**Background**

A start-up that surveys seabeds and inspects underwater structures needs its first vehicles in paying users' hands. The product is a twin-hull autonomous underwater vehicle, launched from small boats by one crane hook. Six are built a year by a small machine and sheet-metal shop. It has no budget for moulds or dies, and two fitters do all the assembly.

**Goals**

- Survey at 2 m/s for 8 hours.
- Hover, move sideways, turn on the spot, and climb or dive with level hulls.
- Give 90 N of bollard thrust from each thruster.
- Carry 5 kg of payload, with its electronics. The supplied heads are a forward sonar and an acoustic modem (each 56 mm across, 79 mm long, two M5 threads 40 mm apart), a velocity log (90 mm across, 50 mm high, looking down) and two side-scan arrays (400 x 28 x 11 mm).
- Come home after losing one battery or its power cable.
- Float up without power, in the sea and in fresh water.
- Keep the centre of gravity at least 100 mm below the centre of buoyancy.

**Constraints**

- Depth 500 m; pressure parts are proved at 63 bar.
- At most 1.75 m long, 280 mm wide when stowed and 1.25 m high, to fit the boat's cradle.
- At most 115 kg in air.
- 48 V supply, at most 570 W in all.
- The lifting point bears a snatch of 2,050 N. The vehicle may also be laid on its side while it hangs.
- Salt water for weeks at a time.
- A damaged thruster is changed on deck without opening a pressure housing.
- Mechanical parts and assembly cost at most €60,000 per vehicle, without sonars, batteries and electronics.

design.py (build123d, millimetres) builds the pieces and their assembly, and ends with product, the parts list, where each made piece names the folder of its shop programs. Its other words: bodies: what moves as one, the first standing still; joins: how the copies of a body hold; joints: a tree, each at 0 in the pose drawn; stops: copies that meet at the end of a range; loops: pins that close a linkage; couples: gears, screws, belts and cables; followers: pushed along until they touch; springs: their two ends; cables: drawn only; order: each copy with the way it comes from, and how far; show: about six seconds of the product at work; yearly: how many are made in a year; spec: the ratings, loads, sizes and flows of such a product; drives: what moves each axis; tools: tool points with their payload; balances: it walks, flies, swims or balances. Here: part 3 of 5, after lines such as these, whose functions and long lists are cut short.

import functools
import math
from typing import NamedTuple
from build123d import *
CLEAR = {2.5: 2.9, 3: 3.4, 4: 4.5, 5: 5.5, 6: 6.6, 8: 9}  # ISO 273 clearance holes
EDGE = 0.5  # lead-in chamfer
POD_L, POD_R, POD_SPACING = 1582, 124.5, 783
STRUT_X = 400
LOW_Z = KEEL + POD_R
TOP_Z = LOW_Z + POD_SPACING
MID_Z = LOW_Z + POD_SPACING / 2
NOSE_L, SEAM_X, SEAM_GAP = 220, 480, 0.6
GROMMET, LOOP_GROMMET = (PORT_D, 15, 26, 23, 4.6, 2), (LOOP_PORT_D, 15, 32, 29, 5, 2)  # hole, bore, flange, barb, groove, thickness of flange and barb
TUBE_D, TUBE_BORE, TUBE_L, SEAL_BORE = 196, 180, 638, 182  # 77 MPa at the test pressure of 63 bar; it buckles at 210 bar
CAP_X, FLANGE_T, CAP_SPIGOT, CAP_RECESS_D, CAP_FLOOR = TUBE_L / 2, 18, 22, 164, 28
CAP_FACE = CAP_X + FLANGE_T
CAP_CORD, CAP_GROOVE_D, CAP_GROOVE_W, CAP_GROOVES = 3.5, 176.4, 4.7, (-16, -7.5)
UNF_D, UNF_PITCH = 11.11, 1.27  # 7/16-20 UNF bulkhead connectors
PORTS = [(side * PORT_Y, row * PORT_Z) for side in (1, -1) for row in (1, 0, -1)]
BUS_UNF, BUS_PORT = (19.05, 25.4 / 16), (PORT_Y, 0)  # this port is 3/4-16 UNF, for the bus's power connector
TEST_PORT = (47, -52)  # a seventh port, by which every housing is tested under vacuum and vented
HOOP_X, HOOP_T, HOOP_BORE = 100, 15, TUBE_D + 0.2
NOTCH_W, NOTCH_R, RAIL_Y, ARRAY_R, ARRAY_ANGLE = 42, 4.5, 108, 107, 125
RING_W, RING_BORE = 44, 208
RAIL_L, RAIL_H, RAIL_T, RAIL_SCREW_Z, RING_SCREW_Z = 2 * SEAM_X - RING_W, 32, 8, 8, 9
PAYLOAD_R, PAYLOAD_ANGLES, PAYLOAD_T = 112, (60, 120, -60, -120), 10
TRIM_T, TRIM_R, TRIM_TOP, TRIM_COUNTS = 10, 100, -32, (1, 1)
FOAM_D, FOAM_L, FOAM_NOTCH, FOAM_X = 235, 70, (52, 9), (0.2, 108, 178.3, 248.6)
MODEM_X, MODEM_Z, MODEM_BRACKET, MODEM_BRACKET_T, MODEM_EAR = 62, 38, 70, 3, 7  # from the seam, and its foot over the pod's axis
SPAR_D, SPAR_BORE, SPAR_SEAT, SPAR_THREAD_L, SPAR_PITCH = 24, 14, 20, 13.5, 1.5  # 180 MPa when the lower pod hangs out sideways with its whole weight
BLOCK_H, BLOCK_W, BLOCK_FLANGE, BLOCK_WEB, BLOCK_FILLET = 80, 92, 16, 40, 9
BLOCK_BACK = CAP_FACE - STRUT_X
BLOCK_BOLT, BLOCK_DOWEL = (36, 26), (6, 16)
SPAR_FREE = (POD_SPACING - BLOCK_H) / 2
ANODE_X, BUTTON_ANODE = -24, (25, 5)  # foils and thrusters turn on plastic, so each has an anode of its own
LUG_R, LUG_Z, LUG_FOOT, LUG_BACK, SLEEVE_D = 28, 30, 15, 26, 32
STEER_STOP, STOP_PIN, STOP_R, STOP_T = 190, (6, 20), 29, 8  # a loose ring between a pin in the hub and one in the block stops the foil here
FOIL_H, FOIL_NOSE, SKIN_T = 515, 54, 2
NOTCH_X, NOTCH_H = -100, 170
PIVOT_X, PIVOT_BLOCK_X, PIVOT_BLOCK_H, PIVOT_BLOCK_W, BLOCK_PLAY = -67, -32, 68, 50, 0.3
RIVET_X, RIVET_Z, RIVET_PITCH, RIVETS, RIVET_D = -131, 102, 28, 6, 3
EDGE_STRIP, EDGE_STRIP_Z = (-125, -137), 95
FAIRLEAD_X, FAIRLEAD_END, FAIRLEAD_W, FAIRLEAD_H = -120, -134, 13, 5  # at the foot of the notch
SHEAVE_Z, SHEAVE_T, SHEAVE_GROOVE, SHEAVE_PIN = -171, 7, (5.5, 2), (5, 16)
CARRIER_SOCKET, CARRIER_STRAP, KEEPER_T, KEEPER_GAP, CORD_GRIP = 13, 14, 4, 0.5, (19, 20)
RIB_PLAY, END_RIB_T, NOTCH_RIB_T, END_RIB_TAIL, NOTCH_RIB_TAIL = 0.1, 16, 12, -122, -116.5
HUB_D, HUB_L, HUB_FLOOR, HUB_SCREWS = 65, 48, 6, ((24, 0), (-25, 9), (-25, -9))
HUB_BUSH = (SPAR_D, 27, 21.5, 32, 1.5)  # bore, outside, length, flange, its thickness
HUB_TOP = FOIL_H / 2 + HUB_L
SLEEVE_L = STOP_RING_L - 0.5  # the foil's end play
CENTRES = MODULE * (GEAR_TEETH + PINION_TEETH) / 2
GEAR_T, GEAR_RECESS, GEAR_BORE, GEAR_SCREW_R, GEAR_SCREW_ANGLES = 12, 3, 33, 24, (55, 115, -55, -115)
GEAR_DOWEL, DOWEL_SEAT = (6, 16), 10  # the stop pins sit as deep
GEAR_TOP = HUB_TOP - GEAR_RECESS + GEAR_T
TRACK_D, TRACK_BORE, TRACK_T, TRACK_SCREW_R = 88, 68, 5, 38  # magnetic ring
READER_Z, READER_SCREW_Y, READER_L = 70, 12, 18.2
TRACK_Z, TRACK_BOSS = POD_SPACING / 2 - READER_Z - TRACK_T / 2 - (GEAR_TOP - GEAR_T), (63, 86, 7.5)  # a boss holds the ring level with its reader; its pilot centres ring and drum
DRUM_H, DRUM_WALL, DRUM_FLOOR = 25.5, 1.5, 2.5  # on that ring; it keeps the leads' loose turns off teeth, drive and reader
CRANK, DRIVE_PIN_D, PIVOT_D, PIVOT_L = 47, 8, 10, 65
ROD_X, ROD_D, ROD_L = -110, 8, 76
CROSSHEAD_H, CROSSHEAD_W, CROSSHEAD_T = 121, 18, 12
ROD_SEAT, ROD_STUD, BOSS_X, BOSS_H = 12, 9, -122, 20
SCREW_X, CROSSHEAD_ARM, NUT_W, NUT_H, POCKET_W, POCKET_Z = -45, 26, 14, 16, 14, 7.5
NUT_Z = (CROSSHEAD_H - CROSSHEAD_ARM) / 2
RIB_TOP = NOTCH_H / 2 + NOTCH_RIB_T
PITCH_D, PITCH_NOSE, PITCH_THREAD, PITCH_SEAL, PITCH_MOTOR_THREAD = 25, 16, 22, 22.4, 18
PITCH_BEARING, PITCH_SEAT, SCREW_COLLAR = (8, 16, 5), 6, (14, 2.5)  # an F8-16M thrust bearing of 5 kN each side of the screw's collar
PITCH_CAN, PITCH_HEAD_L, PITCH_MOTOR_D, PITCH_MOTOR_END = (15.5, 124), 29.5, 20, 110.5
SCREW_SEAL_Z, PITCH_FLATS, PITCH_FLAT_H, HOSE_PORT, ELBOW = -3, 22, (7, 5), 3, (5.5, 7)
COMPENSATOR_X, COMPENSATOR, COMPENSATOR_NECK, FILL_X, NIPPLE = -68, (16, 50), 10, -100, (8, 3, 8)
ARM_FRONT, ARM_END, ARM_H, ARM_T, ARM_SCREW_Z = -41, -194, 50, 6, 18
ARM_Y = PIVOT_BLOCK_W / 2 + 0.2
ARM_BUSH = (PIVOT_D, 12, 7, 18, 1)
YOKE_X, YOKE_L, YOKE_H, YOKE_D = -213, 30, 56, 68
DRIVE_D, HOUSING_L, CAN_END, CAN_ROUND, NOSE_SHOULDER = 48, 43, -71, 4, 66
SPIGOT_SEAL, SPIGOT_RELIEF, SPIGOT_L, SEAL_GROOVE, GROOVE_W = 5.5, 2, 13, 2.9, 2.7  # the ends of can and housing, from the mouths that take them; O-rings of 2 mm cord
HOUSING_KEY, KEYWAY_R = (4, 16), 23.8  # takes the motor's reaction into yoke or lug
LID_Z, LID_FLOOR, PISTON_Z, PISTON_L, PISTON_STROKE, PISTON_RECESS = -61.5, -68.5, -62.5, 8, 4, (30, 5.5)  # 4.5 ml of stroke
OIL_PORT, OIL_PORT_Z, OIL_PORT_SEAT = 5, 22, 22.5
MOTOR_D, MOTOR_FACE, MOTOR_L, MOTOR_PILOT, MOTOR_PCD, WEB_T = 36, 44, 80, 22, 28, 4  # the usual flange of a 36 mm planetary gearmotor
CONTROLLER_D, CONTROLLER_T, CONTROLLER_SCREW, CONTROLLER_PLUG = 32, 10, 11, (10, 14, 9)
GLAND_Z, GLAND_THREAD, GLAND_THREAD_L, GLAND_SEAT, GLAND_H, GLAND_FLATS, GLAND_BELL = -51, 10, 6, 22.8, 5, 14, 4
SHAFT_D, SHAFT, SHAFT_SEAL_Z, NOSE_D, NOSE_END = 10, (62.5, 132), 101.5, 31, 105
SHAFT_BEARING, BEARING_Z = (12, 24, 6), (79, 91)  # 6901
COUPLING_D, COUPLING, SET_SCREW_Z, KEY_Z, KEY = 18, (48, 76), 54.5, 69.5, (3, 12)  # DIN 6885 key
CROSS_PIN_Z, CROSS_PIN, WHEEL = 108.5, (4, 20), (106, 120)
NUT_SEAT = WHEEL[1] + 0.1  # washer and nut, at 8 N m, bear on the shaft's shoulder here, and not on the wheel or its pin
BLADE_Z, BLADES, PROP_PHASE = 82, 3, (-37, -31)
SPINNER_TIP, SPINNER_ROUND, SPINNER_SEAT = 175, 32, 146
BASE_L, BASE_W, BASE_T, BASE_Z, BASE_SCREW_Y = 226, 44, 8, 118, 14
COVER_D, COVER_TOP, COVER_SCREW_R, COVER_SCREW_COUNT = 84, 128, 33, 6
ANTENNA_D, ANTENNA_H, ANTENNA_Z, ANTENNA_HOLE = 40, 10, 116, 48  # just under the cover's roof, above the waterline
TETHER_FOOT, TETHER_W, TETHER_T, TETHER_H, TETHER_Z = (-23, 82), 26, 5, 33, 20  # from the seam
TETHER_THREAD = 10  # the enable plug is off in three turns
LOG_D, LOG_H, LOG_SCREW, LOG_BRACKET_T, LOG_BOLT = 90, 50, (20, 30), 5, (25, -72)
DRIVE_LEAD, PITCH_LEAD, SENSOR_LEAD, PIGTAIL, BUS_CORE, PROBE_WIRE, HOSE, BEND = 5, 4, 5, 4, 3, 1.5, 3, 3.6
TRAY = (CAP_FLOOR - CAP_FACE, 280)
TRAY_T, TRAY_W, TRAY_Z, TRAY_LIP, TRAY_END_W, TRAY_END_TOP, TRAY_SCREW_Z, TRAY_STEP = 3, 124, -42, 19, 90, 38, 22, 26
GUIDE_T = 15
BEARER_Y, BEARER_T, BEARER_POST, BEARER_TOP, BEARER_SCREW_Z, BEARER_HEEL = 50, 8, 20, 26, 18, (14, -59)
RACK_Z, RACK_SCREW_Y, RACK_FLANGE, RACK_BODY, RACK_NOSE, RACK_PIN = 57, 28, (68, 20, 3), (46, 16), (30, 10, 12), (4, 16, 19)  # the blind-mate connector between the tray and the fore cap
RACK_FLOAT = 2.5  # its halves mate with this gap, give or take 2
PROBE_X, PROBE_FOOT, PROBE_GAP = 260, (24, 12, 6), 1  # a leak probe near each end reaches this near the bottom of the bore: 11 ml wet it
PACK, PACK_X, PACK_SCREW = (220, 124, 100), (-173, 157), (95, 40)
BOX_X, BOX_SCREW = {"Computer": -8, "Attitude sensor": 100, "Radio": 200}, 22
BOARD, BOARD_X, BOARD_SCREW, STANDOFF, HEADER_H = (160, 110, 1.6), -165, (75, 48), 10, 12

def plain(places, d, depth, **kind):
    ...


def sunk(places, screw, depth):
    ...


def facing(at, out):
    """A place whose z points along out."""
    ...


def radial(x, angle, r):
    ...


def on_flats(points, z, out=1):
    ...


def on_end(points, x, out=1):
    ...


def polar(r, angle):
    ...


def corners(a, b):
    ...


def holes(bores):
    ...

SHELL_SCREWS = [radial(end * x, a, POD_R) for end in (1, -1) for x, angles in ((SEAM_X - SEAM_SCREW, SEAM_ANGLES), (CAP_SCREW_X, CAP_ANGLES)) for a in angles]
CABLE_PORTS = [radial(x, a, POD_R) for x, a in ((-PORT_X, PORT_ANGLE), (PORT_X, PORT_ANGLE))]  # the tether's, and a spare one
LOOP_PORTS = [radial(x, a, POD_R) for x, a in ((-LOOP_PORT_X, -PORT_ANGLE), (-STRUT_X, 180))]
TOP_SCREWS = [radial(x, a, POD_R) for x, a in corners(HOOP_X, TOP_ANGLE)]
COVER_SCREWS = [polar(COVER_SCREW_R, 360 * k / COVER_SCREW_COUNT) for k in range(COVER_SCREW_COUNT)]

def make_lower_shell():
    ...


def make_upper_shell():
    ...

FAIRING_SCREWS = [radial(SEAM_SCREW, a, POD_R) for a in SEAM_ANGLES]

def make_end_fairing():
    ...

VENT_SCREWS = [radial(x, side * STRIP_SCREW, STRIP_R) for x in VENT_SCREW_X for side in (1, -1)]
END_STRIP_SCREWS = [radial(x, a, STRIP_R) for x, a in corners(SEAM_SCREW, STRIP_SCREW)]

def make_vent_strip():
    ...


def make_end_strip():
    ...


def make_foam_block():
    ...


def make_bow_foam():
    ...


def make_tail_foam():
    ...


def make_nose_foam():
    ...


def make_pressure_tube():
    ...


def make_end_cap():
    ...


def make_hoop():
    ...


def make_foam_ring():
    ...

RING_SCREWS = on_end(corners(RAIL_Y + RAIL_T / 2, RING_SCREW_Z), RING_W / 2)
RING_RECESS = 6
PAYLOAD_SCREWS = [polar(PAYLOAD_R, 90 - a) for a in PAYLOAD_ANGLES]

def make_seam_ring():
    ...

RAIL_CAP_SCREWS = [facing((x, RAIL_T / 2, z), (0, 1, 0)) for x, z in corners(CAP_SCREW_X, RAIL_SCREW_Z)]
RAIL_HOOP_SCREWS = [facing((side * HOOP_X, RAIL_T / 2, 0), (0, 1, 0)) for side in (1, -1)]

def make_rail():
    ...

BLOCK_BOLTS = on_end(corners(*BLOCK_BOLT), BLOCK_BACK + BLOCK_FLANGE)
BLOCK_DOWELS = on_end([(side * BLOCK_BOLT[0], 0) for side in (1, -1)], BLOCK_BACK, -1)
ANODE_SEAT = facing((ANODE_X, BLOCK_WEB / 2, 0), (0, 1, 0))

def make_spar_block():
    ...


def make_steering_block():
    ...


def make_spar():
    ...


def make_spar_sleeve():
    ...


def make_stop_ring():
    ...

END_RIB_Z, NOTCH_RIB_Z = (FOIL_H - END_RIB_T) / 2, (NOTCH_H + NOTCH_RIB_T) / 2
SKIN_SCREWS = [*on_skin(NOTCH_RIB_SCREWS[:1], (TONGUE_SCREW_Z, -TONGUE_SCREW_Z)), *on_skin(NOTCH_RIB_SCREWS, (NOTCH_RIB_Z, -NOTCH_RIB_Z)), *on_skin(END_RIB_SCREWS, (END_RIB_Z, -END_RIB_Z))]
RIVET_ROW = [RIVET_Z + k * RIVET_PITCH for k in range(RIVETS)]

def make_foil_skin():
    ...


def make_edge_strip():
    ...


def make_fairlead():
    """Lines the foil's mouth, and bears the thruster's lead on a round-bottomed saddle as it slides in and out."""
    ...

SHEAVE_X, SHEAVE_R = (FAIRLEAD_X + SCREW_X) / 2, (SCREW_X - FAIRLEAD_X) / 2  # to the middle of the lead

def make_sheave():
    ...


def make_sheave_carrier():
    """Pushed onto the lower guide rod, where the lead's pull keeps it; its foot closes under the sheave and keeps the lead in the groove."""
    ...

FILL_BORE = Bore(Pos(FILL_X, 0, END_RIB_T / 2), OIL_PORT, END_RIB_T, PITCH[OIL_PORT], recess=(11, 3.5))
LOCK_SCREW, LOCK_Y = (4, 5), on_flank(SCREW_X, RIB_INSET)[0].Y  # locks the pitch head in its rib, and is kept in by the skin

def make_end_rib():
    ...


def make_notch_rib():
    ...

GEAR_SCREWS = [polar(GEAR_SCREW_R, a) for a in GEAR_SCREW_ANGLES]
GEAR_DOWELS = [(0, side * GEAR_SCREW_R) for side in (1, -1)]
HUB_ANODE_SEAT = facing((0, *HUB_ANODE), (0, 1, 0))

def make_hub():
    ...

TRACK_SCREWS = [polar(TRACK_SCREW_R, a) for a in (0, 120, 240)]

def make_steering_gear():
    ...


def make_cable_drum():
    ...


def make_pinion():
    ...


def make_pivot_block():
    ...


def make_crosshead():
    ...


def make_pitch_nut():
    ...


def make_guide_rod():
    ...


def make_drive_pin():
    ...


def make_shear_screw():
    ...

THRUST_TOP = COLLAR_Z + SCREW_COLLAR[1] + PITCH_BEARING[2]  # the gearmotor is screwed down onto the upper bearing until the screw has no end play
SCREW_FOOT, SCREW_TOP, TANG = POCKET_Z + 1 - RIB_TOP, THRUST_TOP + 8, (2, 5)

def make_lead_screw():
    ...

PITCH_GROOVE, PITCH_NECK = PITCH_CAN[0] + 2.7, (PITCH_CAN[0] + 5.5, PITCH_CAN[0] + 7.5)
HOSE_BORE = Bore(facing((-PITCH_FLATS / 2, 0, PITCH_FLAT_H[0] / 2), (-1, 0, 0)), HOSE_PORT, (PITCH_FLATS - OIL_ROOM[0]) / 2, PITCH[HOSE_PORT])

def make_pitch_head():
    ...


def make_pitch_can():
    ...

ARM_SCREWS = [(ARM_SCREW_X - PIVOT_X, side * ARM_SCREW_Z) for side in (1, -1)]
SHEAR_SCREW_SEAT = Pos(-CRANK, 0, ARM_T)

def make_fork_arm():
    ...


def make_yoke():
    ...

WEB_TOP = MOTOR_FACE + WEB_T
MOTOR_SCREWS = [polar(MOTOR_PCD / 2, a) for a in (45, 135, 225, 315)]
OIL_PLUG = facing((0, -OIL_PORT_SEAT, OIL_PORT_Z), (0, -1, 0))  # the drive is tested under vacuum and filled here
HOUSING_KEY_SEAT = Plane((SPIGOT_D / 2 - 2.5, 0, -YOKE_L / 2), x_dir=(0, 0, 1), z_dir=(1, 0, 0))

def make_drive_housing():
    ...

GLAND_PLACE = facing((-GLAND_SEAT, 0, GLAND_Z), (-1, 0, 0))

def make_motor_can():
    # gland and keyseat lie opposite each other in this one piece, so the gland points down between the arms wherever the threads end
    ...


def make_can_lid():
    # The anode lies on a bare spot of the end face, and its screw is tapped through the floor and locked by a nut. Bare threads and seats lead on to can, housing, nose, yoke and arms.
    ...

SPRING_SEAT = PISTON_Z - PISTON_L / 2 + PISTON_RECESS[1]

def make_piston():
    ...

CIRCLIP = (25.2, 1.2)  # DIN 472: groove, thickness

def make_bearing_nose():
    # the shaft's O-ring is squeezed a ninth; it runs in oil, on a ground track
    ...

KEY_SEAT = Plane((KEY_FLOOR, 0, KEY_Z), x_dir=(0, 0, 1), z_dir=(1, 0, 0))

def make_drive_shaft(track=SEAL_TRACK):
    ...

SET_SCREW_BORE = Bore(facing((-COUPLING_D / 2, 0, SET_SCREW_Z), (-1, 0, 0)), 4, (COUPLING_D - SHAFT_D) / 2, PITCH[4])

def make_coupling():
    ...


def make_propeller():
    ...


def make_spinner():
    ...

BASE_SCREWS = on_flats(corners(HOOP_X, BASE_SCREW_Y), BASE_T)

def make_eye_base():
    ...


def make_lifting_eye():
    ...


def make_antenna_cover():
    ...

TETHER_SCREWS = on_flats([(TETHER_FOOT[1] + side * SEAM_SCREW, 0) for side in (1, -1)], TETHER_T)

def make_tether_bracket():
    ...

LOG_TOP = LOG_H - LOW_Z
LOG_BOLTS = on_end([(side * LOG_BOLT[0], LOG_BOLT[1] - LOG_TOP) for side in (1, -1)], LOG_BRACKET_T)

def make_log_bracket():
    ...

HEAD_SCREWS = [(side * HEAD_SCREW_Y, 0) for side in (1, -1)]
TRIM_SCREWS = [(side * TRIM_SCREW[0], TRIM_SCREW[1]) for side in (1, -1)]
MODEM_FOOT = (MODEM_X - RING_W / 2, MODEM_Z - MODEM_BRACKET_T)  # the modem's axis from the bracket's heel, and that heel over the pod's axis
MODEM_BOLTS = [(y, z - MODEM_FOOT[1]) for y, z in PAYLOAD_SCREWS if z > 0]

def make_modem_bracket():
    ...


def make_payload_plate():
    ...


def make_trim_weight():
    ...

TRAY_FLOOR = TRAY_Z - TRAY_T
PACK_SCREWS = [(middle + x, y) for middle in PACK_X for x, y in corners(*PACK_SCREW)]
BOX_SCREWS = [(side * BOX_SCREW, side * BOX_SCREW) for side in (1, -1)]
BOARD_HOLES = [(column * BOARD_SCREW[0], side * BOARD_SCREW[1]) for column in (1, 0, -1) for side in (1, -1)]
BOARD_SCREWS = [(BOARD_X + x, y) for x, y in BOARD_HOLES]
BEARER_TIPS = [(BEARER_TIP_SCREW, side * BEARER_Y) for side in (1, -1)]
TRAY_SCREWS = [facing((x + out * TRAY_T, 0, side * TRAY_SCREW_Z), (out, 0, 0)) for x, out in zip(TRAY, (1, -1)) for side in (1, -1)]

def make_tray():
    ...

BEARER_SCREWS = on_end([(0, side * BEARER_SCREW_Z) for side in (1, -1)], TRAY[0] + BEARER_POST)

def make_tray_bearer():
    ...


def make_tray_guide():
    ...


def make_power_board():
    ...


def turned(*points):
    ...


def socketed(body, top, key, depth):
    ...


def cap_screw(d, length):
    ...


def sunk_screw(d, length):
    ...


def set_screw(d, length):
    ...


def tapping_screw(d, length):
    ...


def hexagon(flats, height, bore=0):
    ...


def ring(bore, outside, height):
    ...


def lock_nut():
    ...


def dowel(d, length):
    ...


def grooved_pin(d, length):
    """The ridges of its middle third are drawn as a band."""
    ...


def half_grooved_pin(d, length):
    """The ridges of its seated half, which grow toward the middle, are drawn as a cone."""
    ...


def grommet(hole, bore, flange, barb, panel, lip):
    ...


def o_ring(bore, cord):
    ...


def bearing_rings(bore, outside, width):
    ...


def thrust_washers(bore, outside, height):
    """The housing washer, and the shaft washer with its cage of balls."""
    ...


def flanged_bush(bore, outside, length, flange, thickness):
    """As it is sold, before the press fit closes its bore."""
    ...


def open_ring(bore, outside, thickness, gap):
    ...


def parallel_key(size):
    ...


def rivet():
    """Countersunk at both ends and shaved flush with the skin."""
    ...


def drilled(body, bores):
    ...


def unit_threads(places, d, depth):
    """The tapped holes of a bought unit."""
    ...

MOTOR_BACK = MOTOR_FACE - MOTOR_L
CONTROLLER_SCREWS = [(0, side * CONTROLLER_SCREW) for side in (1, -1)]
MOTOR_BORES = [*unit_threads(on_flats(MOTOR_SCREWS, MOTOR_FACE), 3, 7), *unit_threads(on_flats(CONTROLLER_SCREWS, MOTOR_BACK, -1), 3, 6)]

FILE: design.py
def gearmotor_case():
    return drilled(turned((0, MOTOR_BACK), (MOTOR_D, MOTOR_BACK, EDGE), (MOTOR_D, MOTOR_FACE, EDGE), (MOTOR_PILOT, MOTOR_FACE), (MOTOR_PILOT, MOTOR_FACE + 2.5, 0.3),
                          (SHAFT_D + 0.1, MOTOR_FACE + 2.5), (SHAFT_D + 0.1, MOTOR_FACE - 12.2), (0, MOTOR_FACE - 12.2)), MOTOR_BORES)


def gearmotor_output():
    with BuildPart() as part:
        add(turned((0, MOTOR_FACE - 12), (SHAFT_D, MOTOR_FACE - 12), (SHAFT_D, SHAFT[0] - 1, EDGE), (0, SHAFT[0] - 1)))
        add(Pos(0, 0, SET_SCREW_Z - KEY_Z) * KEY_SEAT.location * parallel_key(KEY))  # sold with its key
    return part.part


def motor_controller():
    """With its keyed plug, whose screw terminals lie on the axis and face the open end of the can."""
    back = MOTOR_BACK - CONTROLLER_T
    with BuildPart() as part:
        add(turned((0, back), (CONTROLLER_D, back, EDGE), (CONTROLLER_D, MOTOR_BACK), (0, MOTOR_BACK)))
        with Locations((0, 0, back)):
            Box(*CONTROLLER_PLUG, align=(Align.CENTER, Align.CENTER, Align.MAX))
        add(holes(plain(on_flats(CONTROLLER_SCREWS, back, -1), CLEAR[3], CONTROLLER_T, recess=(6.5, 5))), mode=Mode.SUBTRACT)
    return part.part


def pitch_motor_case():
    face, room = PITCH_HEAD_L + 0.5, SCREW_TOP + 1
    return turned((11, THRUST_TOP), (PITCH_MOTOR_THREAD, THRUST_TOP, 0.7), (PITCH_MOTOR_THREAD, face), (PITCH_MOTOR_D, face), (PITCH_MOTOR_D, PITCH_MOTOR_END, EDGE), (0, PITCH_MOTOR_END),
                  (0, room + 10.2), (4.1, room + 10.2), (4.1, room), (11, room))


def pitch_motor_output():
    with BuildPart() as part:
        add(turned((0, SCREW_TOP + 0.5), (4, SCREW_TOP + 0.5), (4, SCREW_TOP + 11), (0, SCREW_TOP + 11)))
        with Locations((0, 0, SCREW_TOP + 0.5)):
            Box(3.4, TANG[0] - 0.04, TANG[1], align=(Align.CENTER, Align.CENTER, Align.MAX))
    return part.part


def gland(bore):
    with BuildPart() as part:
        add([turned((bore, -GLAND_THREAD_L), (GLAND_THREAD, -GLAND_THREAD_L), (GLAND_THREAD, 0), (bore, 0)), hexagon(GLAND_FLATS, GLAND_H, bore)])
    return part.part


def bell_gland(bore):
    """Its mouth flares, so that the lead leaves on a curve."""
    with BuildPart() as part:
        add(gland(bore))
        add(turned((bore, GLAND_H), (GLAND_FLATS - 2, GLAND_H), (GLAND_FLATS - 2, GLAND_H + GLAND_BELL, EDGE), (bore + 3, GLAND_H + GLAND_BELL), (bore + 0.8, GLAND_H + GLAND_BELL / 2)))
    return part.part


def cord_grip():
    bore, (across, height) = DRIVE_LEAD + 0.3, CORD_GRIP
    with BuildPart() as part:
        add([turned((bore + 3, -8), (PITCH_NOSE, -8, 0.8), (PITCH_NOSE, 0), (bore, 0)), hexagon(across, 4, bore), turned((bore, 4), (across - 1, 4), (across - 1, height, 3), (bore, height, EDGE))])
    return part.part


def compensator():
    """Hangs by its neck, in whose end its level pin shows."""
    return turned((0, -END_RIB_T), (3, -END_RIB_T), (3, 6 - END_RIB_T), (5, 6 - END_RIB_T), (5, -END_RIB_T), (COMPENSATOR_NECK, -END_RIB_T, 0.7), (COMPENSATOR_NECK, 0),
                  (COMPENSATOR[0], 0, EDGE), (*COMPENSATOR, 1), (0, COMPENSATOR[1]))


PORT_THREAD_L = 3.5


def sealing_screw():
    return socketed(turned((0, -PORT_THREAD_L), (OIL_PORT, -PORT_THREAD_L, EDGE), (OIL_PORT, 0), (10, 0), (10, 3.5, 1), (0, 3.5)), 3.5, 3, 2)


def hose_elbow():
    with BuildPart() as part:
        add([turned((0, -PORT_THREAD_L), (HOSE_PORT, -PORT_THREAD_L), (HOSE_PORT, 0), (0, 0)), hexagon(*ELBOW)])
    return part.part


def hose_nipple():
    across, height, end = NIPPLE
    with BuildPart() as part:
        add([turned((1.5, -PORT_THREAD_L), (OIL_PORT, -PORT_THREAD_L, EDGE), (OIL_PORT, 0), (HOSE, 0), (HOSE, end, 0.3), (1.5, end)), hexagon(across, height, HOSE)])
    return part.part


def button_anode():
    return drilled(turned((0, 0), (BUTTON_ANODE[0], 0), (*BUTTON_ANODE, 1), (0, BUTTON_ANODE[1])), sunk([Pos(0, 0, BUTTON_ANODE[1])], 4, BUTTON_ANODE[1]))


def leak_probe():
    with BuildPart() as part:
        add([case(PROBE_FOOT), dowel(6, TUBE_BORE / 2 + TRAY_FLOOR - PROBE_GAP)])
    return part.part


RACK_SCREWS = on_flats([(side * RACK_SCREW_Y, 0) for side in (1, -1)], 0, -1)
RACK_PINS = [(side * RACK_PIN[2], 0) for side in (1, -1)]
RACK_GAP, RACK_BACK = CAP_FACE - CAP_FLOOR - TRAY[1] - GUIDE_T, 8  # from the cap's floor to the tray guide, and from that to the back of the tray's half


def rack_half(start, end):
    """A flange, whose seat is z = 0, and a body."""
    with BuildPart() as part:
        with BuildSketch(Plane.XY.offset(start)):
            RectangleRounded(*RACK_BODY, 2)
        extrude(amount=end - start)
        add(case(RACK_FLANGE))
        add(holes(plain(RACK_SCREWS, CLEAR[4], RACK_FLANGE[2])), mode=Mode.SUBTRACT)
    return part.part


def cap_connector():
    face = RACK_GAP - RACK_FLOAT
    with BuildPart() as part:
        add([rack_half(0, face), Pos(0, 0, face) * case(RACK_NOSE)])
        with Locations(*[(x, y, face) for x, y in RACK_PINS]):
            add(turned((0, 0), (RACK_PIN[0], 0), (*RACK_PIN[:2], 1.5), (0, RACK_PIN[1])))
    return part.part


def tray_connector():
    with BuildPart() as part:
        add(rack_half(-GUIDE_T, RACK_BACK))
        add(Pos(0, 0, -GUIDE_T) * case([size + 0.3 for size in RACK_NOSE]), mode=Mode.SUBTRACT)
        add(holes(plain(on_flats(RACK_PINS, -GUIDE_T, -1), RACK_PIN[0] + 0.2, RACK_PIN[1], blind=True)), mode=Mode.SUBTRACT)
    return part.part


SOCKET_H, SOCKET_END, PLUG_END, CONTACT = 8, 22, 55, (2, 7)
SMALL_SHELL, BUS_SHELL = (UNF_D, 19, 16), (BUS_UNF[0], 25.4, 22)  # port, hexagon and barrel of a connector
# Each use has its own number of contacts on its own circle, so that no plug enters another's socket. Steering and pitch share pins and fuse size, and answer by their CAN address.
CONTACTS = {"Array": 3, "Thruster": 4, "Servo": 5, "Reader": 6, "Bulkhead": 8, "Bus": 10, "Coaxial": 1}


def port_fitting(*top, size=SMALL_SHELL):
    """Screws into a cap's port, on an O-ring under its hexagon."""
    port, across, _ = size
    with BuildPart() as part:
        add([turned((0, -14), (port, -14, 0.7), (port, 0), (0, 0)), hexagon(across, SOCKET_H)])
        if top:
            add(turned((0, SOCKET_H), *top))
    return part.part


def contact_places(kind):
    count = CONTACTS[kind]
    return on_flats([polar((1 + count / 2) * (count > 1), 360 * k / count) for k in range(count)], SOCKET_END)


def wet_socket(kind, size=SMALL_SHELL):
    body = port_fitting((size[2], SOCKET_H), (size[2], SOCKET_END, 0.8), (0, SOCKET_END), size=size)
    return drilled(body, plain(contact_places(kind), CONTACT[0], CONTACT[1] + 1, blind=True))


def wet_plug(kind, size=SMALL_SHELL):
    barrel = size[2]
    with BuildPart() as part:
        add(turned((barrel, SOCKET_H + 1), (barrel + 4, SOCKET_H + 1, EDGE), (barrel + 4, 30, 1), (barrel - 1, 30), (barrel - 1, 42), (barrel - 4, PLUG_END), (0, PLUG_END), (0, SOCKET_END), (barrel, SOCKET_END)))
        with Locations(*contact_places(kind)):
            Cylinder(CONTACT[0] / 2, CONTACT[1], align=(Align.CENTER, Align.CENTER, Align.MAX))
    return part.part


def reader():
    with BuildPart() as part:
        with Locations((READER_L / 2, 0, 0)):
            Box(READER_L, 36, 10)
        add(holes(plain(on_end([(side * READER_SCREW_Y, 0) for side in (1, -1)], READER_L), CLEAR[4], READER_L, recess=(7.5, 7.5))), mode=Mode.SUBTRACT)
    return part.part


LOG_SCREWS = on_flats(corners(*LOG_SCREW), 0, -1)


def velocity_log():
    return drilled(turned((0, 0), (LOG_D - 14, 0), (LOG_D, 14), (LOG_D, LOG_H, 1), (0, LOG_H)), plain(LOG_SCREWS, CLEAR[5], LOG_H, recess=(9.5, LOG_H - 15)))


HEAD_BORES = unit_threads(on_flats(HEAD_SCREWS, 0, -1), 5, 12)


def acoustic_head():
    return drilled(turned((0, 0), (56, 0, 1), (56, 46), (50, 46), (50, 79, 10), (0, 79)), HEAD_BORES)


ARRAY = (400, 28, 11)


def side_scan_array():
    with BuildPart() as part:
        Box(*ARRAY, align=(Align.CENTER, Align.CENTER, Align.MIN))
        add(holes(sunk(on_flats([(side * HOOP_X, 0) for side in (1, -1)], ARRAY[2]), 4, ARRAY[2])), mode=Mode.SUBTRACT)
    return part.part


PACK_BORES, BOX_BORES = unit_threads(on_flats(corners(*PACK_SCREW), 0, -1), 5, 11), unit_threads(on_flats(BOX_SCREWS, 0, -1), 4, 9)
BOX = {"Computer": (96, 90, 70), "Attitude sensor": (58, 58, 30), "Radio": (100, 80, 40), "Payload electronics": (96, 90, 70)}


def case(size, bores=()):
    with BuildPart() as part:
        with BuildSketch():
            RectangleRounded(*size[:2], 4)
        extrude(amount=size[2])
        if bores:
            add(holes(bores), mode=Mode.SUBTRACT)
    return part.part


# ================================================================ places: lower pod before upper, fore before aft
FLIP, HALF_TURN = Rot(180, 0, 0), Rot(0, 0, 180)


def within(parents, places):
    return [parent * place for parent in parents for place in places]


def at_z(parents, *heights):
    return within(parents, [Pos(0, 0, z) for z in heights])


def out_by(places, distance):
    return [place * Pos(0, 0, distance) for place in places]


LEVELS = [Pos(0, 0, LOW_Z), Pos(0, 0, TOP_Z)]
PODS = [LEVELS[0], LEVELS[1] * FLIP]
ENDS = within(PODS, [Pos(), HALF_TURN])
CAPS, SEAMS = within(ENDS, [Pos(CAP_X, 0, 0)]), within(ENDS, [Pos(SEAM_X, 0, 0)])
BAYS = within(LEVELS, [Pos(STRUT_X, 0, 0), HALF_TURN * Pos(STRUT_X, 0, 0)])
RAILS = within(PODS, [turn * Pos(0, RAIL_Y + RAIL_T / 2, 0) for turn in (Pos(), HALF_TURN)])
STRUTS = [Pos(side * STRUT_X, 0, MID_Z) for side in (1, -1)]
HALVES = within(STRUTS, [Pos(), FLIP])
HUBS, GEARS, PITCH_DRIVES = at_z(HALVES, FOIL_H / 2), at_z(STRUTS, GEAR_TOP - GEAR_T), within(STRUTS, [Pos(SCREW_X, 0, RIB_TOP)])
ARMS = within(HALVES, [Pos(PIVOT_X, -ARM_Y, 0) * Rot(90, 0, 0)])
THRUSTERS = within(STRUTS, [Pos(YOKE_X, 0, 0) * Rot(0, -90, 0)])
STEERERS = within(BAYS[2:], [Pos(CENTRES, 0, LUG_Z) * FLIP * Rot(0, 0, 90)])
DRIVES = THRUSTERS + STEERERS
SHAFTS = [drive * Rot(0, 0, turn) for drive, turn in zip(DRIVES, (*PROP_PHASE, 0, 0))]
PLATES = within(SEAMS[:2], [Pos(RING_W / 2, 0, 0)])
BOW = LEVELS[1] * Pos(SEAM_X, 0, 0)
MODEM_MOUNT = BOW * Pos(RING_W / 2, 0, MODEM_FOOT[1])
HEADS = [PLATES[0] * Plane((PAYLOAD_T, 0, 0), x_dir=(0, 1, 0), z_dir=(1, 0, 0)).location, BOW * Pos(MODEM_X, 0, MODEM_Z) * Rot(0, 0, 90)]
THRUST_BEARINGS = within(PITCH_DRIVES, [Pos(0, 0, PITCH_SEAT), Pos(0, 0, THRUST_TOP) * FLIP])

SHEAVES = within(STRUTS, [facing((SHEAVE_X, 0, SHEAVE_Z), (0, 1, 0))])
BEARERS = within(LEVELS[:1], [Pos(0, side * BEARER_Y, 0) for side in (1, -1)])
ARRAYS = [PODS[0] * radial(0, side * ARRAY_ANGLE, ARRAY_R) for side in (1, -1)]
LOG, LOG_BRACKET_PLACE = BAYS[1] * Pos(0, 0, -LOW_Z), BAYS[1] * Pos(BLOCK_BACK, 0, LOG_TOP)
READERS = within(CAPS[2:], [Pos(FLANGE_T, 0, READER_Z)])
BASE, COVER = LEVELS[1] * Pos(0, 0, BASE_Z), BAYS[2]
TETHER = LEVELS[1] * Pos(-SEAM_X - TETHER_FOOT[1], 0, POD_R)
TETHER_SOCKET = TETHER * facing((0, 0, TETHER_Z), (-1, 0, 0))
BOARD_PLACE = LEVELS[1] * Pos(BOARD_X, 0, TRAY_Z + STANDOFF)
PACKS = [LEVELS[0] * Pos(x, 0, TRAY_Z) for x in PACK_X[::-1]]
BOXES = {"Payload electronics": LEVELS[0] * Pos(BOX_X["Computer"], 0, TRAY_Z), **{name: LEVELS[1] * Pos(x, 0, TRAY_Z) for name, x in BOX_X.items()}}
STOP_RINGS = at_z(BAYS[:2], BLOCK_H / 2)
STOP_PINS = [facing((-GEAR_SCREW_R, 0, -DOWEL_SEAT), (0, 0, 1)), facing((0, GEAR_SCREW_R, SPAR_FREE - HUB_TOP + DOWEL_SEAT), (0, 0, -1))]  # in the block, in the hub
BUTTON_ANODES = [*within(HUBS[1::2], [HUB_ANODE_SEAT]), *within(THRUSTERS, on_flats([(0, 0)], CAN_END, -1))]
CAP_RACKS, TRAY_RACKS = (within(LEVELS, [Plane((x, 0, RACK_Z), x_dir=(0, 1, 0), z_dir=(-1, 0, 0)).location]) for x in (CAP_FACE - CAP_FLOOR, TRAY[1]))

# What each port of each bay takes, in the order of PORTS and then the test port; the upper caps are upside down
BAY_PORTS = [[*PORTS, (TEST_PORT[0] * up, TEST_PORT[1] * up)] for up in (1, 1, -1, -1)]
PORT_USE = [("array", "bus", "depth", "array", "sonar", "blank", "blank"), ("blank", "bus", "log", "relief", "blank", "blank", "blank"),
            ("steering", "antenna", "angle", "pitch", "bus", "thruster", "modem"), ("steering", "tether", "angle", "pitch", "bus", "thruster", "blank")]
CONNECTORS = {("Array socket", "Array plug"): ("array",), ("Thruster socket", "Thruster plug"): ("thruster",), ("Servo socket", "Servo plug"): ("steering", "pitch"), ("Reader socket", "Reader plug"): ("angle",),
              ("Bulkhead socket", "Cable plug"): ("sonar", "log", "modem", "tether"), ("Bus socket", "Bus plug"): ("bus",), ("Coaxial socket", "Coaxial plug"): ("antenna",)}


def ports(*uses):
    return [BAYS[k] * place for k in range(4) for place, use in zip(on_end(BAY_PORTS[k], BLOCK_BACK), PORT_USE[k]) if use in uses]


PLACES = {
    # skin
    "Lower shell": PODS[:1], "Upper shell": PODS[1:], "End fairing": SEAMS, "Vent strip": PODS, "End strip": SEAMS, "Bow foam": [BOW], "Foam block": SEAMS[3:], "Nose foam": SEAMS[:1], "Tail foam": SEAMS[1:2],
    "Grommet": within(PODS[1:], out_by(CABLE_PORTS[:1], 0.05)), "Loop grommet": within(PODS[1:], out_by(LOOP_PORTS, 0.05)),
    "Shell screw": within(PODS, SHELL_SCREWS) + within(PODS[1:], TOP_SCREWS), "Fairing screw": within(SEAMS, FAIRING_SCREWS),
    "Vent strip screw": within(PODS, VENT_SCREWS), "End strip screw": within(SEAMS, END_STRIP_SCREWS),
    # housings and frames
    "Pressure tube": PODS, "End cap": CAPS, "Cap seal": within(CAPS, on_end([(0, 0)], CAP_GROOVES[0]) + on_end([(0, 0)], CAP_GROOVES[1])),
    "Hoop": within(ENDS, [Pos(HOOP_X, 0, 0)]), "Foam ring": within(ENDS, [Pos(x, 0, 0) for x in FOAM_X]), "Seam ring": SEAMS, "Rail": RAILS,
    "Rail screw": within(RAILS, RAIL_CAP_SCREWS), "Hoop screw": within(RAILS, RAIL_HOOP_SCREWS), "Ring screw": within(SEAMS, out_by(RING_SCREWS, -RING_RECESS)),
    **{half: ports(*uses) for pair, uses in CONNECTORS.items() for half in pair},
    "Blanking plug": ports("blank"), "Depth sensor": ports("depth"), "Relief valve": ports("relief"),
    "Spar block": BAYS[:2], "Steering block": BAYS[2:], "Block bolt": within(BAYS, BLOCK_BOLTS), "Block dowel": within(BAYS, out_by(BLOCK_DOWELS, -BLOCK_DOWEL[1] / 2)),
    "Anode": within(BAYS, [ANODE_SEAT]), "Anode screw": within(BAYS, out_by([ANODE_SEAT], 12)),
    "Spar": STRUTS, "Spar nut": at_z(HALVES, SPAR_FREE + BLOCK_H), "Spar sleeve": at_z(STRUTS, SPAR_FREE - SLEEVE_L), "Stop ring": STOP_RINGS, "Stop pin": within(STOP_RINGS, STOP_PINS),
    "Button anode": BUTTON_ANODES, "Button anode screw": at_z(BUTTON_ANODES, BUTTON_ANODE[1]), "Button anode nut": at_z(THRUSTERS, LID_FLOOR),
    # inside the housings
    "Tray": LEVELS, "Tray guide": within(LEVELS, [Pos(TRAY[1], 0, 0)]), "Tray screw": within(LEVELS, TRAY_SCREWS),
    "Tray bearer": BEARERS, "Bearer screw": within(BEARERS, BEARER_SCREWS), "Bearer tip screw": within(LEVELS[:1], on_flats(BEARER_TIPS, TRAY_Z)),
    "Battery pack": PACKS, "Pack screw": within(LEVELS[:1], on_flats(PACK_SCREWS, TRAY_FLOOR, -1)), **{name: [place] for name, place in BOXES.items()},
    "Box screw": within(BOXES.values(), on_flats(BOX_SCREWS, -TRAY_T, -1)), "Leak probe": within(LEVELS, [Pos(side * PROBE_X, 0, TRAY_FLOOR) * FLIP for side in (1, -1)]),
    "Cap connector": CAP_RACKS, "Tray connector": TRAY_RACKS, "Connector screw": within([CAP_RACKS[0], TRAY_RACKS[0], CAP_RACKS[1], TRAY_RACKS[1]], on_flats([(side * RACK_SCREW_Y, 0) for side in (1, -1)], RACK_FLANGE[2])),
    "Power board": [BOARD_PLACE], "Standoff": within(LEVELS[1:], on_flats(BOARD_SCREWS, TRAY_Z)),
    "Board screw": within([BOARD_PLACE], on_flats(BOARD_HOLES, BOARD[2])), "Standoff screw": within(LEVELS[1:], on_flats(BOARD_SCREWS, TRAY_FLOOR, -1)),
    # payload and fittings
    "Payload plate": PLATES, "Plate screw": within(PLATES, on_end(PAYLOAD_SCREWS, PAYLOAD_T)), "Forward sonar": HEADS[:1], "Acoustic modem": HEADS[1:],
    "Head screw": within(HEADS[:1], on_flats(HEAD_SCREWS, -PAYLOAD_T, -1)), "Modem screw": within(HEADS[1:], on_flats(HEAD_SCREWS, -MODEM_BRACKET_T, -1)),
    "Modem bracket": [MODEM_MOUNT], "Modem bracket screw": within([MODEM_MOUNT], on_end(MODEM_BOLTS, MODEM_BRACKET_T)),
    "Trim weight": [plate * Pos(PAYLOAD_T + k * TRIM_T, 0, 0) for plate, count in zip(PLATES, TRIM_COUNTS) for k in range(count)],
    **{f"{end} trim screw": within([plate], on_end(TRIM_SCREWS, PAYLOAD_T + count * TRIM_T)) for end, plate, count in zip(("Fore", "Aft"), PLATES, TRIM_COUNTS)},
    "Side-scan array": ARRAYS, "Array screw": within(ARRAYS, on_flats([(side * HOOP_X, 0) for side in (1, -1)], ARRAY[2])),
    "Velocity log": [LOG], "Log screw": within([LOG], out_by(LOG_SCREWS, 15 - LOG_H)), "Log bracket": [LOG_BRACKET_PLACE], "Log bracket screw": within([LOG_BRACKET_PLACE], LOG_BOLTS),
    "Eye base": [BASE], "Lifting eye": at_z([BASE], BASE_T), "Eye screw": within([BASE], BASE_SCREWS),
    "Antenna cover": [COVER], "Antenna": at_z([COVER], ANTENNA_Z), "Cover screw": within([COVER], on_flats(COVER_SCREWS, COVER_TOP)),
    "Tether bracket": [TETHER], "Tether screw": within([TETHER], TETHER_SCREWS), "Tether socket": [TETHER_SOCKET], "Socket nut": [TETHER_SOCKET], "Enable plug": at_z([TETHER_SOCKET], 7),
    # foils
    "Foil skin": STRUTS, "Edge strip": within(HALVES, [Pos(RIVET_X, 0, EDGE_STRIP_Z)]), "Fairlead": within(STRUTS, [Pos(FAIRLEAD_X, 0, -NOTCH_H / 2)]),
    "Rivet": within(HALVES, [Pos(RIVET_X, 0, z) * Rot(-90, 0, 0) for z in RIVET_ROW]),
    "End rib": at_z(HALVES, END_RIB_Z), "Notch rib": at_z(HALVES, NOTCH_RIB_Z), "Skin screw": within(STRUTS, SKIN_SCREWS),
    "Hub": HUBS, "Hub bush": at_z(HUBS, HUB_L), "Hub screw": within(HUBS, on_flats(HUB_SCREWS, HUB_FLOOR)),
    "Steering gear": GEARS, "Gear screw": within(GEARS, on_flats(GEAR_SCREWS, GEAR_T)), "Gear dowel": within(GEARS, on_flats(GEAR_DOWELS, GEAR_RECESS - DOWEL_SEAT)),
    "Angle ring": at_z(GEARS, TRACK_Z), "Cable drum": at_z(GEARS, TRACK_Z + TRACK_T), "Angle ring screw": within(GEARS, on_flats(TRACK_SCREWS, TRACK_Z + TRACK_T + DRUM_FLOOR)),
    "Sheave carrier": STRUTS, "Sheave": SHEAVES, "Sheave pin": at_z(SHEAVES, -SHEAVE_PIN[1] / 2), "Cord grip": within(HALVES[1::2], [Pos(SCREW_X, 0, RIB_TOP)]),
    "Angle reader": READERS, "Reader screw": within(READERS, on_end([(side * READER_SCREW_Y, 0) for side in (1, -1)], READER_L - 7.5)),
    # pitch
    "Pivot block": within(STRUTS, [Pos(PIVOT_X, 0, 0)]), "Pivot pin": within(STRUTS, [facing((PIVOT_X, -PIVOT_L / 2, 0), (0, 1, 0))]),
    "Crosshead": within(STRUTS, [Pos(ROD_X, 0, 0)]), "Pitch nut": within(STRUTS, [Pos(SCREW_X, 0, NUT_Z)]), "Guide rod": within(HALVES, [Pos(ROD_X, 0, CROSSHEAD_H / 2 - ROD_SEAT)]),
    "Lead screw": PITCH_DRIVES, "Screw seal": at_z(PITCH_DRIVES, SCREW_SEAL_Z),
    "Screw bearing housing washer": THRUST_BEARINGS, "Screw bearing shaft washer": THRUST_BEARINGS,
    "Pitch head": PITCH_DRIVES, "Pitch can": PITCH_DRIVES, "Pitch can seal": at_z(PITCH_DRIVES, PITCH_GROOVE), "Pitch gland": at_z(PITCH_DRIVES, PITCH_CAN[1]),
    "Hose elbow": within(PITCH_DRIVES, [HOSE_BORE.place]), "Fill plug": within(STRUTS, [Pos(FILL_X, 0, FOIL_H / 2 - FILL_BORE.recess[1])]),
    **{name: within(STRUTS, on_flats([(x, 0)], FOIL_H / 2 - END_RIB_T, -1)) for name, x in (("Compensator", COMPENSATOR_X), ("Hose nipple", FILL_X))},
    "Lock screw": within(STRUTS, [facing((SCREW_X, PITCH_NOSE / 2 + LOCK_SCREW[1], NOTCH_RIB_Z), (0, 1, 0))]), "Pitch gearmotor": PITCH_DRIVES, "Pitch gearmotor output": PITCH_DRIVES,
    "Fork arm": ARMS, "Arm bush": at_z(ARMS, ARM_T), "Arm screw": within(ARMS, on_flats(ARM_SCREWS, ARM_T)), "Shear screw": within(ARMS, [SHEAR_SCREW_SEAT]),
    "Drive pin": within(STRUTS, [facing((PIVOT_X - CRANK, 0, 0), (0, 1, 0))]), "Yoke": THRUSTERS,
    # drive units: both thrusters, then both steering drives
    "Drive housing": DRIVES, "Housing key": within(DRIVES, [HOUSING_KEY_SEAT.location]), "Motor can": DRIVES, "Bearing nose": DRIVES,
    "Can seal": at_z(DRIVES, SEAL_GROOVE), "Nose seal": at_z(DRIVES, HOUSING_L + SEAL_GROOVE), "Shaft seal": at_z(DRIVES, SHAFT_SEAL_Z),
    "Gland": within(DRIVES, [GLAND_PLACE]), "Test plug": within(DRIVES, [OIL_PLUG]), "Can lid": DRIVES, "Piston": DRIVES, "Piston seal": at_z(DRIVES, PISTON_Z), "Piston spring": at_z(DRIVES, LID_FLOOR),
    "Thruster gearmotor": THRUSTERS, "Thruster gearmotor output": SHAFTS[:2], "Steering gearmotor": STEERERS, "Steering gearmotor output": SHAFTS[2:],
    "Motor screw": within(DRIVES, on_flats(MOTOR_SCREWS, WEB_TOP)), "Motor controller": DRIVES, "Controller screw": within(DRIVES, on_flats(CONTROLLER_SCREWS, MOTOR_BACK - CONTROLLER_T + 5, -1)),
    "Coupling": SHAFTS, "Set screw": within(SHAFTS, [SET_SCREW_BORE.place]), "Drive shaft": SHAFTS, "Key": within(SHAFTS, [KEY_SEAT.location]),
    "Shaft bearing inner ring": at_z(SHAFTS, *BEARING_Z), "Shaft bearing outer ring": at_z(DRIVES, *BEARING_Z), "Circlip": at_z(DRIVES, BEARING_Z[0] - CIRCLIP[1] - 0.05),
    "Cross pin": within(SHAFTS, [facing((0, -CROSS_PIN[1] / 2, CROSS_PIN_Z), (0, 1, 0))]), "Shaft washer": at_z(SHAFTS, NUT_SEAT), "Shaft nut": at_z(SHAFTS, NUT_SEAT + 1.6),
    "Propeller": SHAFTS[:2], "Spinner": SHAFTS[:2], "Spinner screw": at_z(SHAFTS[:2], SPINNER_SEAT), "Pinion": SHAFTS[2:],
}


# A4 stainless screws: thread and length. Those that go into metal take medium threadlocker, as do the spar's nuts.
CAP_SCREWS = {"Ring screw": (4, 50), "Block bolt": (8, 30), "Anode screw": (6, 25), "Tray screw": (6, 16), "Pack screw": (5, 12), "Box screw": (4, 10), "Board screw": (3, 6),
              "Standoff screw": (3, 8), "Plate screw": (5, 25), "Head screw": (5, 20), "Log screw": (5, 20), "Log bracket screw": (6, 16), "Hub screw": (4, 16),
              "Gear screw": (4, 20), "Reader screw": (4, 20), "Motor screw": (3, 10), "Controller screw": (3, 10), "Spinner screw": (4, 20), "Connector screw": (4, 12),
              "Bearer screw": (4, 30), "Bearer tip screw": (4, 12), "Modem screw": (5, 12), "Modem bracket screw": (5, 16),
              **{f"{end} trim screw": (5, PAYLOAD_T + count * TRIM_T) for end, count in zip(("Fore", "Aft"), TRIM_COUNTS)}}
SUNK_SCREWS = {"Shell screw": (4, 16), "Fairing screw": (4, 16), "Vent strip screw": (4, 16), "End strip screw": (4, 20), "Rail screw": (5, 20), "Hoop screw": (5, 16), "Array screw": (4, 16),
               "Eye screw": (6, 25), "Tether screw": (4, 20), "Skin screw": (3, 8), "Angle ring screw": (3, 20), "Arm screw": (4, 12), "Button anode screw": (4, 12)}


def placed(name, piece):
    return [place * piece for place in PLACES[name]]


if __name__ == "__main__":
    assembly = Compound(children=[
        *placed("Lower shell", make_lower_shell()),  # Lower shell
        *placed("Upper shell", make_upper_shell()),  # Upper shell
        *placed("End fairing", make_end_fairing()),  # End fairing
        *placed("Vent strip", make_vent_strip()),  # Vent strip
        *placed("End strip", make_end_strip()),  # End strip
        *placed("Foam block", make_foam_block()),  # Foam block
        *placed("Pressure tube", make_pressure_tube()),  # Pressure tube
        *placed("End cap", make_end_cap()),  # End cap
        *placed("Hoop", make_hoop()),  # Hoop
        *placed("Foam ring", make_foam_ring()),  # Foam ring
        *placed("Seam ring", make_seam_ring()),  # Seam ring
        *placed("Rail", make_rail()),  # Rail
        *placed("Spar block", make_spar_block()),  # Spar block
        *placed("Steering block", make_steering_block()),  # Steering block
        *placed("Spar", make_spar()),  # Spar
        *placed("Spar sleeve", make_spar_sleeve()),  # Spar sleeve
        *placed("Tray", make_tray()),  # Tray
        *placed("Tray guide", make_tray_guide()),  # Tray guide
        *placed("Power board", make_power_board()),  # Power board
        *placed("Payload plate", make_payload_plate()),  # Payload plate
        *placed("Trim weight", make_trim_weight()),  # Trim weight
        *placed("Log bracket", make_log_bracket()),  # Log bracket
        *placed("Eye base", make_eye_base()),  # Eye base
        *placed("Lifting eye", make_lifting_eye()),  # Lifting eye
        *placed("Antenna cover", make_antenna_cover()),  # Antenna cover
        *placed("Tether bracket", make_tether_bracket()),  # Tether bracket
        *placed("Foil skin", make_foil_skin()),  # Foil skin
        *placed("Edge strip", make_edge_strip()),  # Edge strip
        *placed("End rib", make_end_rib()),  # End rib
        *placed("Notch rib", make_notch_rib()),  # Notch rib
        *placed("Hub", make_hub()),  # Hub
        *placed("Steering gear", make_steering_gear()),  # Steering gear
        *placed("Pivot block", make_pivot_block()),  # Pivot block
        *placed("Crosshead", make_crosshead()),  # Crosshead
        *placed("Pitch nut", make_pitch_nut()),  # Pitch nut
        *placed("Guide rod", make_guide_rod()),  # Guide rod
        *placed("Drive pin", make_drive_pin()),  # Drive pin
        *placed("Lead screw", make_lead_screw()),  # Lead screw
        *placed("Pitch head", make_pitch_head()),  # Pitch head
        *placed("Pitch can", make_pitch_can()),  # Pitch can
        *placed("Fork arm", make_fork_arm()),  # Fork arm
        *placed("Yoke", make_yoke()),  # Yoke
        *placed("Drive housing", make_drive_housing()),  # Drive housing
        *placed("Motor can", make_motor_can()),  # Motor can
        *placed("Bearing nose", make_bearing_nose()),  # Bearing nose
        *placed("Coupling", make_coupling()),  # Coupling
        *placed("Drive shaft", make_drive_shaft()),  # Drive shaft
        *placed("Propeller", make_propeller()),  # Propeller
        *placed("Spinner", make_spinner()),  # Spinner
        *placed("Pinion", make_pinion()),  # Pinion
        *placed("Can lid", make_can_lid()),  # Can lid
        *placed("Piston", make_piston()),  # Piston
        *placed("Stop ring", make_stop_ring()),  # Stop ring
        *placed("Fairlead", make_fairlead()),  # Fairlead
        *placed("Tail foam", make_tail_foam()),  # Tail foam
        *placed("Nose foam", make_nose_foam()),  # Nose foam
        *placed("Bow foam", make_bow_foam()),  # Bow foam
        *placed("Modem bracket", make_modem_bracket()),  # Modem bracket
        *placed("Tray bearer", make_tray_bearer()),  # Tray bearer
        *placed("Cable drum", make_cable_drum()),  # Cable drum
        *placed("Sheave", make_sheave()),  # Sheave
        *placed("Sheave carrier", make_sheave_carrier()),  # Sheave carrier
        *placed("Shear screw", make_shear_screw()),  # Shear screw
        *placed("Cap seal", o_ring(176, CAP_CORD)),  # Cap seal
        *placed("Can seal", o_ring(40, 2)),  # Can seal
        *placed("Nose seal", o_ring(40, 2)),  # Nose seal
        *placed("Piston seal", o_ring(34, 2)),  # Piston seal
        *placed("Piston spring", ring(24, PISTON_RECESS[0] - 1, SPRING_SEAT - LID_FLOOR)),  # Piston spring
        *placed("Shaft seal", o_ring(11.8, 1.8)),  # Shaft seal
        *placed("Screw seal", o_ring(5.5, 1.5)),  # Screw seal
        *placed("Pitch can seal", o_ring(20.5, 1)),  # Pitch can seal
        *placed("Bus socket", wet_socket("Bus", BUS_SHELL)),  # Bus socket
        *placed("Bus plug", wet_plug("Bus", BUS_SHELL)),  # Bus plug
        *placed("Thruster socket", wet_socket("Thruster")),  # Thruster socket
        *placed("Thruster plug", wet_plug("Thruster")),  # Thruster plug
        *placed("Servo socket", wet_socket("Servo")),  # Servo socket
        *placed("Servo plug", wet_plug("Servo")),  # Servo plug
        *placed("Reader socket", wet_socket("Reader")),  # Reader socket
        *placed("Reader plug", wet_plug("Reader")),  # Reader plug
        *placed("Array socket", wet_socket("Array")),  # Array socket
        *placed("Array plug", wet_plug("Array")),  # Array plug
        *placed("Bulkhead socket", wet_socket("Bulkhead")),  # Bulkhead socket
        *placed("Cable plug", wet_plug("Bulkhead")),  # Cable plug
        *placed("Coaxial socket", wet_socket("Coaxial")),  # Coaxial socket
        *placed("Coaxial plug", wet_plug("Coaxial")),  # Coaxial plug
        *placed("Cap connector", cap_connector()),  # Cap connector
        *placed("Tray connector", tray_connector()),  # Tray connector
        *placed("Blanking plug", port_fitting()),  # Blanking plug
        *placed("Depth sensor", port_fitting((19, SOCKET_H), (19, 36, 1), (0, 36))),  # Depth sensor
        *placed("Relief valve", port_fitting((16, SOCKET_H), (16, 24, 1), (0, 24))),  # Relief valve
        *placed("Grommet", grommet(*GROMMET)),  # Grommet
        *placed("Loop grommet", grommet(*LOOP_GROMMET)),  # Loop grommet
        *placed("Block dowel", dowel(*BLOCK_DOWEL)),  # Block dowel
        *placed("Gear dowel", dowel(*GEAR_DOWEL)),  # Gear dowel
        *placed("Stop pin", half_grooved_pin(*STOP_PIN)),  # Stop pin
        *placed("Sheave pin", dowel(*SHEAVE_PIN)),  # Sheave pin
        *placed("Pivot pin", grooved_pin(PIVOT_D, PIVOT_L)),  # Pivot pin
        *placed("Cross pin", dowel(*CROSS_PIN)),  # Cross pin
        *placed("Key", parallel_key(KEY)),  # Key
        *placed("Housing key", parallel_key(HOUSING_KEY)),  # Housing key
        *placed("Rivet", rivet()),  # Rivet
        *placed("Anode", ring(CLEAR[6], 28, 12)),  # Anode
        *placed("Button anode", button_anode()),  # Button anode
        *placed("Button anode nut", hexagon(7, 3.2, 4)),  # Button anode nut
        *placed("Compensator", compensator()),  # Compensator
        *placed("Spar nut", hexagon(30, 10, SPAR_SEAT)),  # Spar nut
        *placed("Socket nut", hexagon(18, 6, 12)),  # Socket nut
        *placed("Shaft nut", lock_nut()),  # Shaft nut
        *placed("Shaft washer", ring(8.4, 16, 1.6)),  # Shaft washer
        *placed("Standoff", hexagon(5.5, STANDOFF, 3)),  # Standoff
        *placed("Battery pack", case(PACK, PACK_BORES)),  # Battery pack
        *placed("Payload electronics", case(BOX["Payload electronics"], BOX_BORES)),  # Payload electronics
        *placed("Computer", case(BOX["Computer"], BOX_BORES)),  # Computer
        *placed("Attitude sensor", case(BOX["Attitude sensor"], BOX_BORES)),  # Attitude sensor
        *placed("Radio", case(BOX["Radio"], BOX_BORES)),  # Radio
        *placed("Leak probe", leak_probe()),  # Leak probe
        *placed("Forward sonar", acoustic_head()),  # Forward sonar
        *placed("Acoustic modem", acoustic_head()),  # Acoustic modem
        *placed("Side-scan array", side_scan_array()),  # Side-scan array
        *placed("Velocity log", velocity_log()),  # Velocity log
        *placed("Antenna", turned((0, 0), (ANTENNA_D, 0, 1), (ANTENNA_D, ANTENNA_H), (0, ANTENNA_H))),  # Antenna
        *placed("Tether socket", turned((0, -60), (14, -60), (19, -42), (19, -TETHER_T), (12, -TETHER_T), (12, TETHER_THREAD, 0.7), (10, TETHER_THREAD), (10, 20, EDGE), (0, 20))),  # Tether socket
        *placed("Enable plug", turned((12, 0), (17, 0, EDGE), (17, 28), (30, 28, 3), (30, 42, 3), (0, 42), (0, 13), (10.2, 13), (10.2, 4), (12, 4))),  # Enable plug
        *placed("Hub bush", flanged_bush(*HUB_BUSH)),  # Hub bush
        *placed("Arm bush", flanged_bush(*ARM_BUSH)),  # Arm bush
        *placed("Angle ring", drilled(ring(TRACK_BORE, TRACK_D, TRACK_T), plain(on_flats(TRACK_SCREWS, TRACK_T), CLEAR[3], TRACK_T))),  # Angle ring
        *placed("Angle reader", reader()),  # Angle reader

        *placed("Circlip", open_ring(20, *CIRCLIP, 6)),  # Circlip
        *placed("Screw bearing housing washer", thrust_washers(*PITCH_BEARING)[0]),  # Screw bearing housing washer
        *placed("Screw bearing shaft washer", thrust_washers(*PITCH_BEARING)[1]),  # Screw bearing shaft washer
        *placed("Shaft bearing inner ring", bearing_rings(*SHAFT_BEARING)[0]),  # Shaft bearing inner ring
        *placed("Shaft bearing outer ring", bearing_rings(*SHAFT_BEARING)[1]),  # Shaft bearing outer ring
        *placed("Pitch gland", gland(PITCH_LEAD + 0.3)),  # Pitch gland
        *placed("Gland", bell_gland(DRIVE_LEAD + 0.3)),  # Gland
        *placed("Cord grip", cord_grip()),  # Cord grip
        *placed("Hose elbow", hose_elbow()),  # Hose elbow
        *placed("Hose nipple", hose_nipple()),  # Hose nipple
        *placed("Pitch gearmotor", pitch_motor_case()),  # Pitch gearmotor
        *placed("Pitch gearmotor output", pitch_motor_output()),  # Pitch gearmotor output
        *placed("Thruster gearmotor", gearmotor_case()),  # Thruster gearmotor
        *placed("Thruster gearmotor output", gearmotor_output()),  # Thruster gearmotor output
        *placed("Steering gearmotor", gearmotor_case()),  # Steering gearmotor
        *placed("Steering gearmotor output", gearmotor_output()),  # Steering gearmotor output
        *placed("Motor controller", motor_controller()),  # Motor controller
        *placed("Set screw", set_screw(4, 4)),  # Set screw
        *placed("Lock screw", set_screw(*LOCK_SCREW)),  # Lock screw
        *placed("Test plug", sealing_screw()),  # Test plug
        *placed("Fill plug", sealing_screw()),  # Fill plug
        *placed("Cover screw", tapping_screw(2.9, 13)),  # Cover screw
        *placed("Ring screw", cap_screw(*CAP_SCREWS["Ring screw"])),  # Ring screw
        *placed("Block bolt", cap_screw(*CAP_SCREWS["Block bolt"])),  # Block bolt
        *placed("Anode screw", cap_screw(*CAP_SCREWS["Anode screw"])),  # Anode screw
        *placed("Tray screw", cap_screw(*CAP_SCREWS["Tray screw"])),  # Tray screw
        *placed("Pack screw", cap_screw(*CAP_SCREWS["Pack screw"])),  # Pack screw
        *placed("Box screw", cap_screw(*CAP_SCREWS["Box screw"])),  # Box screw
        *placed("Board screw", cap_screw(*CAP_SCREWS["Board screw"])),  # Board screw
        *placed("Standoff screw", cap_screw(*CAP_SCREWS["Standoff screw"])),  # Standoff screw
        *placed("Plate screw", cap_screw(*CAP_SCREWS["Plate screw"])),  # Plate screw
        *placed("Head screw", cap_screw(*CAP_SCREWS["Head screw"])),  # Head screw
        *placed("Fore trim screw", cap_screw(*CAP_SCREWS["Fore trim screw"])),  # Fore trim screw
        *placed("Aft trim screw", cap_screw(*CAP_SCREWS["Aft trim screw"])),  # Aft trim screw
        *placed("Log screw", cap_screw(*CAP_SCREWS["Log screw"])),  # Log screw
        *placed("Log bracket screw", cap_screw(*CAP_SCREWS["Log bracket screw"])),  # Log bracket screw
        *placed("Hub screw", cap_screw(*CAP_SCREWS["Hub screw"])),  # Hub screw
        *placed("Gear screw", cap_screw(*CAP_SCREWS["Gear screw"])),  # Gear screw
        *placed("Reader screw", cap_screw(*CAP_SCREWS["Reader screw"])),  # Reader screw
        *placed("Motor screw", cap_screw(*CAP_SCREWS["Motor screw"])),  # Motor screw
        *placed("Controller screw", cap_screw(*CAP_SCREWS["Controller screw"])),  # Controller screw
        *placed("Spinner screw", cap_screw(*CAP_SCREWS["Spinner screw"])),  # Spinner screw
        *placed("Connector screw", cap_screw(*CAP_SCREWS["Connector screw"])),  # Connector screw
        *placed("Bearer screw", cap_screw(*CAP_SCREWS["Bearer screw"])),  # Bearer screw
        *placed("Bearer tip screw", cap_screw(*CAP_SCREWS["Bearer tip screw"])),  # Bearer tip screw
        *placed("Modem screw", cap_screw(*CAP_SCREWS["Modem screw"])),  # Modem screw
        *placed("Modem bracket screw", cap_screw(*CAP_SCREWS["Modem bracket screw"])),  # Modem bracket screw
        *placed("Shell screw", sunk_screw(*SUNK_SCREWS["Shell screw"])),  # Shell screw
        *placed("Fairing screw", sunk_screw(*SUNK_SCREWS["Fairing screw"])),  # Fairing screw
        *placed("Vent strip screw", sunk_screw(*SUNK_SCREWS["Vent strip screw"])),  # Vent strip screw
        *placed("End strip screw", sunk_screw(*SUNK_SCREWS["End strip screw"])),  # End strip screw
        *placed("Rail screw", sunk_screw(*SUNK_SCREWS["Rail screw"])),  # Rail screw
